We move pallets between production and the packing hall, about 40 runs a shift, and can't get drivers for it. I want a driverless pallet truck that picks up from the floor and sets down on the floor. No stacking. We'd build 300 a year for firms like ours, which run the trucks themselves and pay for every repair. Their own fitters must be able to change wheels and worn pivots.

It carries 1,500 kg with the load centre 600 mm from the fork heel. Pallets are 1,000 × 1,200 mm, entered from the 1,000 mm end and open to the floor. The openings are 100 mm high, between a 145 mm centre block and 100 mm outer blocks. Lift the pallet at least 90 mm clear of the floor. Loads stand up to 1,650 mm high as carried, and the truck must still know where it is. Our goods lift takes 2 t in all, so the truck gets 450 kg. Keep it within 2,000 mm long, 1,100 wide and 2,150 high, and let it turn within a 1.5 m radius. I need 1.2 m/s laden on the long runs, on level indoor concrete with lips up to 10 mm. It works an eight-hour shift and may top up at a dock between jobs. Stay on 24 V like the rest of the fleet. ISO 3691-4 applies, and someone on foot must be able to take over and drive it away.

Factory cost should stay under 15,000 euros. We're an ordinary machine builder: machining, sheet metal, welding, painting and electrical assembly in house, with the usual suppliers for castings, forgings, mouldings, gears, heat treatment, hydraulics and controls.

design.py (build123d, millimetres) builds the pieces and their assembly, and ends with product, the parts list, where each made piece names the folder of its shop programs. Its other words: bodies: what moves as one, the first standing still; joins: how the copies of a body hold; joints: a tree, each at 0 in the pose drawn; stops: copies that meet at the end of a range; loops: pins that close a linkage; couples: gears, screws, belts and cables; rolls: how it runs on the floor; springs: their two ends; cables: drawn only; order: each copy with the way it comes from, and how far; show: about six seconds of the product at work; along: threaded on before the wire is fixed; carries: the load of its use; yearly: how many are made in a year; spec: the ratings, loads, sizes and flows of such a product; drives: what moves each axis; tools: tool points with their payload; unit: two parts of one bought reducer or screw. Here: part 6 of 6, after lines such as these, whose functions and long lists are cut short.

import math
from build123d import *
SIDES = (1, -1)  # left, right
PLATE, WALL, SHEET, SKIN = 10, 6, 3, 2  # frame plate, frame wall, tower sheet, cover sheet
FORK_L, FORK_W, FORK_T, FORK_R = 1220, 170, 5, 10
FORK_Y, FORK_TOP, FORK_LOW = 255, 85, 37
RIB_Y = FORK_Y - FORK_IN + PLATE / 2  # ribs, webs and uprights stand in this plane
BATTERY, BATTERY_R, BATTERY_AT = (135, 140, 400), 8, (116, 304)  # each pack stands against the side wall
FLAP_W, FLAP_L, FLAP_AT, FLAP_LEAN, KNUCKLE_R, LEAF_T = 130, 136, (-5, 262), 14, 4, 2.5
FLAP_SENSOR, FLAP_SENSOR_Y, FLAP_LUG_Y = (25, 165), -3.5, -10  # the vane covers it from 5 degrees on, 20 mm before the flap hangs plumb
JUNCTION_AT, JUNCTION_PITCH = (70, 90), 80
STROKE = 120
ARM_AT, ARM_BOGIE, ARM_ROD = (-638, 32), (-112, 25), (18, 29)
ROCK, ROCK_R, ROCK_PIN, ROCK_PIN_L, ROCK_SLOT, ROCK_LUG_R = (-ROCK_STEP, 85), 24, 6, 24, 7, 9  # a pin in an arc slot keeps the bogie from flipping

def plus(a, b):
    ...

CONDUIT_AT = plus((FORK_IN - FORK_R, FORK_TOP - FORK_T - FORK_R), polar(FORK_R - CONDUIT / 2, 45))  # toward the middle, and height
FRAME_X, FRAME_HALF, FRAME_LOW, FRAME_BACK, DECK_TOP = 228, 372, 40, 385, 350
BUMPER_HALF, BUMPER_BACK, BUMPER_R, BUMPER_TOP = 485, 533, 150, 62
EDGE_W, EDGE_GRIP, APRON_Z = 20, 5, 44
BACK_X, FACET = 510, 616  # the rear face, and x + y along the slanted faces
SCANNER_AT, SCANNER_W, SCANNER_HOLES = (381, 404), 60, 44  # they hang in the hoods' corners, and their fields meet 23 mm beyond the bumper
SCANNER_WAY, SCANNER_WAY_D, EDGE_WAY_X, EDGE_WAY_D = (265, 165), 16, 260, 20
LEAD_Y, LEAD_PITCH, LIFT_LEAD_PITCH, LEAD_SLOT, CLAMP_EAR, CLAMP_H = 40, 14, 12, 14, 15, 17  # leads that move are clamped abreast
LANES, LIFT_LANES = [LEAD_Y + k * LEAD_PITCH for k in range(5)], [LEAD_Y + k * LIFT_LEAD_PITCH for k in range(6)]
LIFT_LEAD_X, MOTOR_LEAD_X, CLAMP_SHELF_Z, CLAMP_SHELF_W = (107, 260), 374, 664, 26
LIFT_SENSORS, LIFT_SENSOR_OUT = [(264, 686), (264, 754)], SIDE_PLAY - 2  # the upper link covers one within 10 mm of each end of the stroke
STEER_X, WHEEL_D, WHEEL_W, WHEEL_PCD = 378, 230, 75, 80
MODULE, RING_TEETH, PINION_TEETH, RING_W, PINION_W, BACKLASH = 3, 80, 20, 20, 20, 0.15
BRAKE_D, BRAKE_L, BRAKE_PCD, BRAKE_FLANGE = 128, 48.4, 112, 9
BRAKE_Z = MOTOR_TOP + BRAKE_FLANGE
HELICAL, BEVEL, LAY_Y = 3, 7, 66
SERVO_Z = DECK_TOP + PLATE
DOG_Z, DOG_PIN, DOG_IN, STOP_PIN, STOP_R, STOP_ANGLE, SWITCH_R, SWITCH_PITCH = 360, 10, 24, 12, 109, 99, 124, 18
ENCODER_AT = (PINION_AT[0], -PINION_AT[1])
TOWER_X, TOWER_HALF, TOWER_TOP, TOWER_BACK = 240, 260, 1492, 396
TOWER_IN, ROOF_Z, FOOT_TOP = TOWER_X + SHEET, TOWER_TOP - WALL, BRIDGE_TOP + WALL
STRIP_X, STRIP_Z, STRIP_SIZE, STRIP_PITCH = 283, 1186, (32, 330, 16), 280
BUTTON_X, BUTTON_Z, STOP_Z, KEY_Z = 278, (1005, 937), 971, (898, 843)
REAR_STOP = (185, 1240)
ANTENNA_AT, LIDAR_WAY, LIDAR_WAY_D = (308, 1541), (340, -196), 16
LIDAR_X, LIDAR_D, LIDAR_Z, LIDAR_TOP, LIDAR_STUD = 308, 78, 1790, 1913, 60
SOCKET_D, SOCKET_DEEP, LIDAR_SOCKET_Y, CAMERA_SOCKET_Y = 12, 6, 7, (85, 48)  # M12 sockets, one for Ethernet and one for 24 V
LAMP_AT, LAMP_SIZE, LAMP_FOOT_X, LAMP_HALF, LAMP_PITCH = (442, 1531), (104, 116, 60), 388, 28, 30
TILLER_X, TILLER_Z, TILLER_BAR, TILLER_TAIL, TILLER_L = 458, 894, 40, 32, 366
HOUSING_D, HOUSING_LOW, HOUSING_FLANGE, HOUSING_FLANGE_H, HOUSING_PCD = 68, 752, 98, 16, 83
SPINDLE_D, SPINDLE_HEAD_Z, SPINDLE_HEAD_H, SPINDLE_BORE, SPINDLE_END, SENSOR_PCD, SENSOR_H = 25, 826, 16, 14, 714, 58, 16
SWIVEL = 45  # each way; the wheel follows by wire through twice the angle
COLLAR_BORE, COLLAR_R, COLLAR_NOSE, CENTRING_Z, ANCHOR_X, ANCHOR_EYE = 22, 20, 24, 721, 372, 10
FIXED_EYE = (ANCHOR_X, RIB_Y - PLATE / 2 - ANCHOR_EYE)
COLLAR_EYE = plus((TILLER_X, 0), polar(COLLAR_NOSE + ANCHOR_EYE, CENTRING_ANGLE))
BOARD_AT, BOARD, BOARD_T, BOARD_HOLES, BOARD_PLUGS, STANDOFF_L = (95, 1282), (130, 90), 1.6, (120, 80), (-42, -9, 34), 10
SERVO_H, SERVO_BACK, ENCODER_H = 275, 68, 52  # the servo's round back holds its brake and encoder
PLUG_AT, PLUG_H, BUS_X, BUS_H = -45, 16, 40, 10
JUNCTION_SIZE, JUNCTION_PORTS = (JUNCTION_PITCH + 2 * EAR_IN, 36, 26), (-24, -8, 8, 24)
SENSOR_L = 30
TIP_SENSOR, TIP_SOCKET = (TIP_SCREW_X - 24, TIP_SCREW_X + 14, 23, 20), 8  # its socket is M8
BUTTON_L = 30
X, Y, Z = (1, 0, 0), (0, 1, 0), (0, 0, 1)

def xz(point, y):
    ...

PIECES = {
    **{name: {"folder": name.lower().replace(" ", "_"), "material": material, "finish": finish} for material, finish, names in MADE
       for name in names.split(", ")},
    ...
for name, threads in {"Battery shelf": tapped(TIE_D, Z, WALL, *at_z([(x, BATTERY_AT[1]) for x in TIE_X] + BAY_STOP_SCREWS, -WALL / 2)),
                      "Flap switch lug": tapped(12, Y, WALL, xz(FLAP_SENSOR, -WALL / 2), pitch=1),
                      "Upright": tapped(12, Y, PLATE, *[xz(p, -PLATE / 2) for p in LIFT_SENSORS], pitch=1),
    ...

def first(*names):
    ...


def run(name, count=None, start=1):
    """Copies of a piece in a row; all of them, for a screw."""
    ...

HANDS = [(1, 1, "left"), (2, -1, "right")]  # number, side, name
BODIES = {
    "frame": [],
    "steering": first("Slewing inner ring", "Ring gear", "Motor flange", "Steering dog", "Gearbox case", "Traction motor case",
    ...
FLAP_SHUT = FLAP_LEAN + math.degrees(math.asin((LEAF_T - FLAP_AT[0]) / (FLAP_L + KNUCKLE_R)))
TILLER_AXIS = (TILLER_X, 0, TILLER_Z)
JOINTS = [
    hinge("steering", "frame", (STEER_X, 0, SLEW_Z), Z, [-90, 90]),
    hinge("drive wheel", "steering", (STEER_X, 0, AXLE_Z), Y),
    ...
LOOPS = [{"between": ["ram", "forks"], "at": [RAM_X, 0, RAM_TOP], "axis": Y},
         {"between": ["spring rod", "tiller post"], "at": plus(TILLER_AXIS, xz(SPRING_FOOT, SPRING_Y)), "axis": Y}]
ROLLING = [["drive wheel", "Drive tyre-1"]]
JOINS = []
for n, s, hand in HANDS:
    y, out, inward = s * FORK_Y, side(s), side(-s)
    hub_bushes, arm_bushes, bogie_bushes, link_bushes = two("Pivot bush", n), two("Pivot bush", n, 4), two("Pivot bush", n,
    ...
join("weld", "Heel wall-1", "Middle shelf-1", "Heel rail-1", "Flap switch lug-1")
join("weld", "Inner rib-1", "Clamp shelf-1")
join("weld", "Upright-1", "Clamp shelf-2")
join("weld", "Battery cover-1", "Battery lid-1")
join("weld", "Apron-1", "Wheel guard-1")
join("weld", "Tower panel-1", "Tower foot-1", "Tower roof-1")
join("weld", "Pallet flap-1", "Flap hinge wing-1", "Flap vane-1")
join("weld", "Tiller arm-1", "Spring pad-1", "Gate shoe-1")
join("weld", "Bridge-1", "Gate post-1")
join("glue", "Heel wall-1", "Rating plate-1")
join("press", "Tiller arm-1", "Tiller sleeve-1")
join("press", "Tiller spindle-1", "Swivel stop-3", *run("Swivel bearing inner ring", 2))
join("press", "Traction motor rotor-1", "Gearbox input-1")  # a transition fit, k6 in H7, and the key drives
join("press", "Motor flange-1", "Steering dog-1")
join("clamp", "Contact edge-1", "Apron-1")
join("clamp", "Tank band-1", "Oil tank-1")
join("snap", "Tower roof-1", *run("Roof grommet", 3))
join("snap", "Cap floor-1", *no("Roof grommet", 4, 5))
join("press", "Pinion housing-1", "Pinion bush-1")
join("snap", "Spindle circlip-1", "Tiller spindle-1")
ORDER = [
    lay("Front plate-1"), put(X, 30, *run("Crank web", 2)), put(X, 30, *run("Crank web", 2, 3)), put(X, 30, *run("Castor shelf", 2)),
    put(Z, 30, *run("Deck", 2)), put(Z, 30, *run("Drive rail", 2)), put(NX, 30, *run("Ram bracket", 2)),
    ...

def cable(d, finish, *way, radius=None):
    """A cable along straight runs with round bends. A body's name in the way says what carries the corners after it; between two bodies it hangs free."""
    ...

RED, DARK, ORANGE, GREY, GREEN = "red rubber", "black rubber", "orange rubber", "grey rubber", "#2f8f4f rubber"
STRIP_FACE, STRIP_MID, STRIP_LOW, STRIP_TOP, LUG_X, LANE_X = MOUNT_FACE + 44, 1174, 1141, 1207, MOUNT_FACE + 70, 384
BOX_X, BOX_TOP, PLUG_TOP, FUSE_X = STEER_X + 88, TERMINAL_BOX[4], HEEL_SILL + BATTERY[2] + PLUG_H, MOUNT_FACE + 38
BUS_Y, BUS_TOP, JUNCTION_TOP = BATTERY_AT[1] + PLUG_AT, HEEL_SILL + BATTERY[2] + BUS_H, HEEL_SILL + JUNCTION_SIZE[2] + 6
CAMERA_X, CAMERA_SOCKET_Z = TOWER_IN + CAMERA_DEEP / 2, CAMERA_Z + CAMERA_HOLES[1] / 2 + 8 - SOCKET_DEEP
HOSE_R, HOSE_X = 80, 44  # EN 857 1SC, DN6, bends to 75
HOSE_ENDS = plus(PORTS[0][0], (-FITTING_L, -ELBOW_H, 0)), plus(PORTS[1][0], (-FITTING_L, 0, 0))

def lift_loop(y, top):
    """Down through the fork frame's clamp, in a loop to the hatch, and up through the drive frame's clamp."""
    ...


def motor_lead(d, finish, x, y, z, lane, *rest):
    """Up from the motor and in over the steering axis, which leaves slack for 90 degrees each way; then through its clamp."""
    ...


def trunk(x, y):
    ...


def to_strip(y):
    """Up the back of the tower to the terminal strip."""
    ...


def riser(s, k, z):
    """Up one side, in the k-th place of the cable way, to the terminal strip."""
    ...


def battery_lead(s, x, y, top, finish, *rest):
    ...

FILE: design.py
def to_junction(y, port, *rest):
    x, z = JUNCTION_AT[0] + y, 350 + (port - 66) / 2
    return cable(4, GREY, "forks", *rest, (x, y, z), (x, port, z), (x, port, JUNCTION_TOP))


def panel_lead(x, *start):
    return cable(3, GREY, *start, (x, start[-1][1], 1124), (x, -68, 1124), (x, -68, STRIP_LOW))


# Traction rail: two packs in parallel, 25.6 V, 80 Ah, 160 A, 320 A for 30 s, through the slow 200 A fuse and the main contactor to the
#   traction controller (78 A, 190 A peak), through 40 A to the steering drive (23 A, 46 A peak), and through 100 A to the pump's
#   starter (55 A). With the control rail that is 162 A, and 297 A with every peak at once; the pump runs only at a stand or a creep.
# Control rail: 10 A fuse and isolated converter, 24 V 6 A, to the terminal strip; the main key switches the converter's remote input.
#   Computer 30 W, camera 8, lidar 6, Wi-Fi client 3, scanners 8, safety controller 8, lamps and horn 19, pump starter and lowering
#   valve 29, board and sensors 12, each on a lead from the strip: 123 W of 150. The strip has 304 clamps for some 170 cores.
# Charge contacts: 46 A, through the charge contactor and 63 A to the packs; they are dead until their pilot contact meets the charger.
# Packs: each reports its charge, current, cell temperatures and trips on a CAN bus of their own, to the computer's second port. The
#   truck docks at 25%, closes the charge contactor only with all cells between 0 and 45 degrees, and holds its draw under 80 A if a pack drops out.
# Traction motor: U, V and W from the traction controller; its encoder and its brake (24 V, 1.3 A) go to the controller's plug.
# Steering motor, its brake (24 V, 0.5 A) and its feedback: steering drive.
# CAN, at the strip: computer, both drives, safety controller, I/O board, steering encoder, tiller angle sensor, and the tiller head's
#   throttle, horn, lift and lower keys.
# Inputs of the I/O board (J3, 10): steering home and both limits, raised, lowered, both fork-tip sensors, flap switch, start button and
#   the charge pilot. It also reads its safe supply.
# Outputs of the I/O board (J2, 7): pump starter and lowering valve on the safe supply; charge contactor, horn, both light strips and
#   spot lamp on the control rail.
# Lidar, camera and Wi-Fi client: 24 V from the strip, and Ethernet, each at a port of its own on the navigation computer.
# Inputs of the safety controller (21): both stop buttons, contact edge and both scanners on two channels each; belly switch, tiller switch,
#   mode key, reset button, the motor encoder's two tracks, both fork-tip sensors, and steering home and both limits. The steering
#   angle comes by CANopen Safety, counted over the encoder's two turns; if it disagrees with home or a limit, the truck stops.
# Its four outputs choose the scanners' field sets by mode, direction, speed and steering angle: drive end first 1.3 m long at 1.4 m/s
#   (a laden stop takes 0.9 m), shorter and turned in curves, drawn in to the bumper under 0.3 m/s for docking, and muted in manual
#   mode, where tiller and belly switch guard.
# Forks first the heel box shadows the scanners, so the safety controller allows 0.3 m/s at most (a laden stop takes 0.11 m), with horn
#   and light strips going; it stops the truck above that speed, or if a fork-tip sensor sees something or fails its test pulse.
# Its first relay output feeds the coils of the main contactor and the brake by way of the traction controller's plug; its second lies
#   between J2.2 and J2.3 and is the safe supply. A stop kills traction, steering, pump and lowering, and both brakes close by their springs.
CABLES = [
    cable(12, DARK, "barrel", HOSE_ENDS[0], (HOSE_X + HOSE_R, *HOSE_ENDS[0][1:]), "frame",
          (HOSE_X, *[(a + b) / 2 for a, b in zip(*HOSE_ENDS)][1:]), (HOSE_X, *HOSE_ENDS[1][1:]), HOSE_ENDS[1], radius=HOSE_R),  # pressure hose
    *[battery_lead(s, 100, y, z, RED, (x, lane, z), *trunk(318, lane), (FUSE_X, stud, 908 + lane * 0.8), (FUSE_X, stud, 878))
      for s, y, x, z, lane, stud in ((-1, LIFT_LANES[0], 270, 720, -74, -122), (1, LIFT_LANES[1], 284, 730, -62, -114))],
    *[battery_lead(s, 114, y, 712, DARK, *trunk(318, y - 33), (LUG_X, stud, 858), (LUG_X, stud, 893))
      for s, y, stud in ((-1, LIFT_LANES[2], 33), (1, LIFT_LANES[3], 41))],
    cable(5, GREEN, "forks", *[(BATTERY_AT[0] - BUS_X, s * BUS_Y, z) for s, z in ((-1, BUS_TOP), (-1, 762), (1, 762), (1, BUS_TOP))]),  # CAN, pack to pack
    cable(5, GREEN, "forks", (BATTERY_AT[0] + BUS_X, BUS_Y, BUS_TOP), (BATTERY_AT[0] + BUS_X, BUS_Y, 736), (116, 240, 736), (116, LIFT_LANES[5], 736),
          *lift_loop(LIFT_LANES[5], 760), (LIFT_LEAD_X[1], 64, 760), (338, 64, 760), (338, 64, FOOT_TOP + 10), (372, 100, 840), (LANE_X, 124, 900),
          (LANE_X, 124, STRIP_MID), (STRIP_FACE, 124, STRIP_MID)),  # CAN, packs to the strip
    cable(9, RED, (FUSE_X, -58, 880), (FUSE_X, -24, 880), (LUG_X, -28, 960), (LUG_X, -28, 1034), (LUG_X, -66, 1034)),  # fuse to contactor
    cable(9, RED, (LUG_X, -66, 1066), (LUG_X, 12, 1066), (LUG_X, 12, 899)),  # contactor to traction controller
    cable(7, RED, (LUG_X, -74, 1066), (LUG_X, -118, 1066), (LUG_X, -118, 985), (FUSE_X + 3, -118, 929)),  # contactor to pump fuse
    cable(7, RED, (329, -120, 715), (364, -120, 715), *trunk(345, -58), (345, -62, 890), (FUSE_X + 2, -62, 921)),  # pump
    cable(7, DARK, (296, -81.5, 690), (296, 20, 690), *trunk(320, 20), (LUG_X + 9, 24, 862), (LUG_X + 9, 37, 895)),
    cable(7, RED, (BACK_X, -32, 204), (478, -32, 204), (478, -105, 204), (444, -137, 204), (444, -137, 730), *trunk(346, -84),
          (372, -80, 870), (372, -70, 950), (372, -11, 1005), (345, -11, 1045), (343, -11, 1058)),  # charge contacts
    cable(7, DARK, (BACK_X, -32, 196), (478, -32, 196), (478, -105, 196), (437, -144, 196), (437, -144, 690), (360, -120, 690),
          (329, -120, 690)),
    cable(3, GREY, (BACK_X, -39, 200), (485, -39, 200), (485, -90, 200), (436, -134, 212), (436, -134, 715), (338, -49, 760),
          *to_strip(-49)),  # charge pilot
    cable(7, RED, (FUSE_X, -58, 970), (FUSE_X, -31, 970), (343, -31, 1020), (343, -31, 1058)),  # charge fuse to its contactor
    cable(7, RED, (FUSE_X, -122, 882), (FUSE_X, -156, 882), (FUSE_X, -156, 970), (FUSE_X, -122, 970)),
    *[motor_lead(9, ORANGE, BOX_X, LEAD_PITCH * k, BOX_TOP, LANES[2 + k], (LUG_X, 62 + 25 * k, 860), (LUG_X, 62 + 25 * k, 891))
      for k in range(3)],  # U, V, W
    motor_lead(5, GREEN, BOX_X, -LEAD_PITCH, BOX_TOP, LANES[1], (378, 50, 850), (378, 50, 988), (357, 50, 988)),  # speed encoder
    motor_lead(4, DARK, STEER_X + 36, -2 * LEAD_PITCH, BRAKE_Z + BRAKE_L, LANES[0], (386, 38, 850), (386, 38, 988), (357, 38, 988)),  # brake
    cable(8, ORANGE, (282, 121, SERVO_Z + SERVO_H), (282, 121, 700), *trunk(338, 84), (330, 158, 870), (328, 158, 1078), (328, 110, 1078)),  # steering motor
    cable(5, GREEN, (298, 132, SERVO_Z + SERVO_H), (298, 132, 730), *trunk(320, 86), (316, 168, 860), (316, 168, 1126), (327, 45, 1126),
          (327, 45, 1085)),
    cable(5, RED, (LUG_X, -70, 1070), (LUG_X, -70, 1100), (322, -100, 1100), (319, -100, 1061), (319, -118, 1061)),  # steering drive's supply, by its fuse
    cable(5, RED, (319, -132, 1061), (319, -150, 1061), (336, -150, 1118), (336, 0, 1118), (327, 30, 1080)),
    cable(5, DARK, (LUG_X, 37, 899), (LUG_X, 25, 940), (LUG_X, 25, 1020), (327, 45, 1045), (327, 45, 1071)),
    cable(3, DARK, (340, -47, 1075), (340, -30, 1075), (370, 0, 1085), (370, 62, 1085), (370, 62, 988), (357, 62, 988)),  # contactor coil
    cable(4, RED, (LUG_X, -74, 1034), (LUG_X, -100, 1034), (319, -100, 1039), (319, -118, 1039)),  # to the control fuse
    cable(4, RED, (319, -132, 1039), (319, -158, 1039), (368, -150, 1110), (368, -130, 1420), (323, -130, 1420)),  # to the converter
    cable(4, DARK, (LUG_X + 4, 37, 899), (376, 26, 940), (376, 22, 1135), (376, -118, 1135), (362, -118, 1180), (362, -118, 1410),
          (323, -118, 1410)),
    cable(3, DARK, (322, -21, 1096), (322, -21, STRIP_LOW)),  # charge contactor's coil
    cable(6, GREY, "forks", *[(*plus(JUNCTION_AT, (0, JUNCTION_PORTS[3])), z) for z in (JUNCTION_TOP, 738)], (LIFT_LEAD_X[0], LIFT_LANES[4], 738),
          *lift_loop(LIFT_LANES[4], 752), (LIFT_LEAD_X[1], 10, 752), (338, 10, 752), *to_strip(12)),  # fork sensors
    *[to_junction(6 * s, 82 + 16 * s, (TIP_SENSOR[1] + TIP_SOCKET, s * FORK_Y, 72), (-1070, s * FORK_Y, 72),
                  *[xz((x, CONDUIT_AT[1]), s * (FORK_Y - CONDUIT_AT[0])) for x in (-1010, -90)], (-30, s * 215, 74.5), (25, s * 215, 74.5),
                  (25, s * 215, 235), (95, s * 215, 235), (95, s * 60, 235), (JUNCTION_AT[0] + 6 * s, 6 * s, 235)) for s in SIDES],
    to_junction(0, 82, *[xz(FLAP_SENSOR, y) for y in (FLAP_SENSOR_Y - SENSOR_L, -60)], (JUNCTION_AT[0], -60, 185), (JUNCTION_AT[0], 0, 215)),
    *[cable(4, GREY, (x, RIB_Y + PLATE / 2 + LIFT_SENSOR_OUT - SENSOR_L, z), (x, y, z), (x, y - 24, top), (x, lane, top), (338, lane, top),
            *to_strip(lane)) for (x, z), y, top, lane in zip(LIFT_SENSORS, (130, 140), (764, 774), (3, -5))],  # lift switches
    cable(5, GREY, "tiller", *[plus(TILLER_AXIS, (x, 0, z)) for x, z in ((0, TILLER_L - 55), (0, 160), (11, 90), (17, 50))], "tiller post",
          (TILLER_X + 6, 0, 860), (TILLER_X - 2.5, 0, 840), (TILLER_X - 2.5, 0, SPINDLE_END), "frame", (430, -8, 692), (380, -14, 692),
          (338, -14, 760), *to_strip(-14)),  # tiller head; longest with the tiller upright, and slack in the spindle as it comes down
    cable(3, GREY, "tiller post", *[(TILLER_X + x, y, z) for x, y, z in ((31, -44, 914), (31, -44, 880), (46, -36, 850), (46, 4.5, 850),
                                                                         (2.5, 4.5, 850), (2.5, 3, SPINDLE_END))],
          "frame", (430, -16, 685), (375, -23, 685), (338, -23, 750), *to_strip(-23)),  # tiller switch
    cable(4, GREY, (TILLER_X - HOUSING_D / 2, 0, 744), (400, 0, 744), (380, -31, 744), (338, -31, 770), *to_strip(-31)),  # tiller angle
    cable(4, DARK, (256, -86, 669), (256, -86, 690), (252, -70, 710), (252, -40, 770), (338, -40, 770), *to_strip(-40)),  # lowering valve and pump starter
    *[cable(4, GREY, (SCANNER_AT[0] - SCANNER_W / 2, s * SCANNER_AT[1], SCANNER_WAY[1]), *[xz(SCANNER_WAY, s * y) for y in (SCANNER_AT[1], 343)],
            (SCANNER_WAY[0], s * 343, 300), *riser(s, 0, 300)) for s in SIDES],  # scanners
    *[cable(3, GREY, *[(256, s * y, z) for y, z in ((BUMPER_HALF - EDGE_W, 56), (410, 56), (393, 90), (338, 90), (338, 285))],
            *riser(s, k, 285)) for s, k in ((1, 1), (-1, 3))],  # both ends of the contact edge
    *[cable(4, GREY, (STEER_X, s * SWITCH_R, DECK_TOP + 14), (STEER_X, s * SWITCH_R, 395), (STEER_X, s * 152, 395), (398, s * 186, 395),
            *riser(s, 2, 395)) for s in SIDES],  # steering limits
    cable(4, GREY, (STEER_X + SWITCH_R, 0, DECK_TOP + 14), (STEER_X + SWITCH_R, 0, 410), (STEER_X + SWITCH_R, 85, 410), (392, 205, 410),
          *riser(1, 3, 410)),  # steering home
    cable(6, GREY, (ENCODER_AT[0] + 29, -121, 385), (350, -121, 385), (345, -150, 400), (314, -164, 408), (314, -215, 408),
          *riser(-1, 1, 460)),  # steering encoder
    *[panel_lead(x, (BUTTON_X + 19, -226, z), (x, -226, z)) for x, z in zip((309, 315, 321), (STOP_Z, *KEY_Z))],  # stop button and keys
    *[panel_lead(x, (BUTTON_X, BUTTON_L - TOWER_HALF, z), (BUTTON_X, -212, z), (x, -202, z + 16)) for x, z in zip((298, 303), BUTTON_Z)],  # start and reset
    cable(4, GREY, (360, REAR_STOP[0] - 19, REAR_STOP[1]), (360, 135, REAR_STOP[1]), (322, 135, REAR_STOP[1]), (322, 135, STRIP_TOP)),  # rear stop button, on a plug
    cable(9, GREY, (378, -10, 1233), (378, -10, 1196), (STRIP_FACE, -10, 1196)),  # safety controller
    cable(4, RED, (310, -77, 1410), (310, -64, 1410), (310, -64, 1326), (310, 24, 1326), (310, 24, STRIP_TOP)),  # control rail
    cable(5, GREY, (STRIP_FACE, 60, STRIP_MID), (378, 60, STRIP_MID), (378, 76, 1100), (378, 76, 988), (357, 76, 988)),  # CAN and enable, traction
    cable(4, GREY, (STRIP_FACE, 95, 1152), (356, 95, 1152), (356, 95, 1078), (329, 95, 1078)),  # CAN and enable, steering
    cable(5, GREY, (351, 65, 1351), (372, 65, 1351), (372, 65, 1190), (STRIP_FACE, 65, 1190)),  # computer's supply and CAN
    *[cable(6, GREY, (304, BOARD_AT[0] + y, BOARD_AT[1] - BOARD[1] / 2), (304, BOARD_AT[0] + y, STRIP_TOP)) for y in BOARD_PLUGS],  # I/O board
    cable(3, DARK, (305, -113, 1238), (305, -113, STRIP_TOP)),  # horn
    *[cable(4, DARK, (STRIP_X, s * TOWER_HALF, STRIP_Z), (STRIP_X, s * 215, STRIP_Z), (354, s * 175, 1160), (354, s * 112, 1160),
            (STRIP_FACE, s * 112, 1160)) for s in SIDES],  # light strips
    cable(4, DARK, (LAMP_FOOT_X - 7, 0, 1529), (LAMP_FOOT_X - 32, 0, 1529), (LAMP_FOOT_X - 32, 0, 1440), (382, 28, 1380),
          (382, 28, STRIP_MID), (STRIP_FACE, 28, STRIP_MID)),  # spot lamp
    *[cable(d, finish, (CAMERA_X, y, CAMERA_SOCKET_Z), (CAMERA_X, y, 1477), (x, y, 1477), (x, end[1], end[2]), end)
      for y, (d, finish, x, end) in zip(CAMERA_SOCKET_Y, ((5, GREEN, 372, (351, 105, 1351)), (4, DARK, 382, (STRIP_FACE, 48, STRIP_MID))))],  # camera: Ethernet, 24 V
    *[cable(d, finish, (LIDAR_X, s * LIDAR_SOCKET_Y, LIDAR_Z + SOCKET_DEEP), (LIDAR_X, s * LIDAR_SOCKET_Y, 1771), (342, s * 196, 1771),
            (342, s * 196, 1440), (376, s * 150, 1380), (376, end[1], end[2]), end)
      for s, d, finish, end in ((-1, 5, GREEN, (351, 25, 1351)), (1, 4, DARK, (STRIP_FACE, 138, STRIP_MID)))],  # lidar: Ethernet, 24 V
    cable(5, GREEN, (319, -93, 1360), (368, -93, 1360), (368, -15, 1351), (351, -15, 1351)),  # Wi-Fi client: Ethernet
    cable(4, DARK, (319, -119, 1360), (340, -119, 1360), (340, -130, 1260), (326, -130, 1225), (326, -130, STRIP_TOP)),  # and 24 V
    *[cable(3, DARK, (ANTENNA_AT[0], s * (TOWER_HALF - 11), ANTENNA_AT[1]), (ANTENNA_AT[0], s * 215, ANTENNA_AT[1]), (336, s * 196, 1525),
            (336, s * 196, 1468), (336, y, 1468), (336, y, 1372), (313, y, 1372)) for s, y in ((1, -90), (-1, -124))],  # antennas
]


def lifting(*heights):
    swing = lambda h: math.degrees(math.asin((h - ARM_BOGIE[1]) / math.hypot(*ARM_BOGIE)) + math.atan2(ARM_BOGIE[1], -ARM_BOGIE[0]))
    return [{"move": {"lift": h, "left bogie": swing(h), "right bogie": swing(h)}, "seconds": 0.25, "steady": True} for h in heights]


product = {
    "name": "Autonomous low-lift pallet truck, 1.5 t",
    "yearly": 300,
    "pieces": PIECES,
    "bodies": BODIES,
    "joins": JOINS,
    "joints": JOINTS,
    "loops": LOOPS,
    "stops": [{"joint": "lift", "at": at, "between": first("Cylinder barrel", "Cylinder rod")} for at in (0, STROKE)]
    + [{"joint": "tiller", "at": at, "between": first("Tiller arm", "Tiller stop")} for at in (0, 90)]
    + [{"joint": "tiller swivel", "at": SWIVEL * s, "between": ["Swivel stop-3", f"Swivel stop-{n}"]} for n, s, _ in HANDS]
    + [{"joint": f"{hand} bogie", "at": at, "between": [f"Bogie stop-{2 * n}", f"Bogie plate-{2 * n}"]} for n, _, hand in HANDS
       for at in ROCK]
    + [{"joint": "flap", "at": at, "between": first(name, "Heel wall")} for at, name in ((0, "Flap vane"), (FLAP_SHUT, "Pallet flap"))],
    "springs": [{"copy": "Centring spring-1", "from": ["tiller post", [*COLLAR_EYE, CENTRING_Z]], "to": ["frame", [*FIXED_EYE, CENTRING_Z]]}],
    "couples": [
        {"follows": "steering pinion", "drive": "steering", "ratio": -RING_TEETH / PINION_TEETH,
         "between": first("Steering pinion", "Ring gear")},
        {"follows": "encoder pinion", "drive": "steering", "ratio": -RING_TEETH / PINION_TEETH,
         "between": first("Encoder pinion", "Ring gear")},
        {"follows": "layshaft", "drive": "drive wheel", "ratio": BEVEL, "between": first("Gearbox layshaft", "Gearbox output"),
         "unit": True},
        {"follows": "rotor", "drive": "layshaft", "ratio": -HELICAL, "between": first("Gearbox input", "Gearbox layshaft"), "unit": True},
    ],
    "drives": [{"joint": "drive wheel", "by": first("Traction motor stator", "Traction motor rotor"), "rated": 114, "peak": 280,
                "speed": 697, "brake": True},  # a 5.9 N m motor through 21:1; 1.4 m/s
               {"joint": "steering", "by": first("Steering motor", "Steering motor shaft"), "rated": 215, "peak": 430, "speed": 90,
                "brake": True},  # a 1.27 N m motor through 200:1; its brake holds 260
               {"joint": "lift", "by": first("Cylinder barrel", "Cylinder rod"), "rated": 18800, "peak": 20100, "speed": 27,
                "brake": True}],  # 150 and 160 bar; its brake is the check valve
    "tools": [{"on": f"Fork-{n}", "at": [-600, s * FORK_Y, FORK_TOP], "payload_kg": 750} for n, s, _ in HANDS],
    "carries": [{"on": run("Fork", 2), "newtons": 14715}],
    "rolls": {"along": X, "wheels": ROLLING, "driven_by": "drive wheel"},
    "cables": CABLES,
    "order": ORDER,
    "show": [{"light": True, "move": {"drive wheel": -280, "flap": FLAP_LEAN}, "seconds": 2, "steady": True}, *lifting(*range(20, STROKE + 1, 20)),
             {"move": {"drive wheel": 0}, "seconds": 1.5}, {"move": {"tiller": 55}, "seconds": 0.5},
             {"move": {"steering": 70, "tiller swivel": 35}, "seconds": 1}, {"move": {"steering": 0, "tiller swivel": 0}, "seconds": 1},
             {"move": {"tiller": 0}, "seconds": 0.5}, *lifting(*range(STROKE - 20, -1, -20))],
    "spec": {"size": [FORK_L + BUMPER_BACK, 2 * BUMPER_HALF, LIDAR_TOP], "volts": 24, "run_hours": 8,
             "grams": 400000},
}
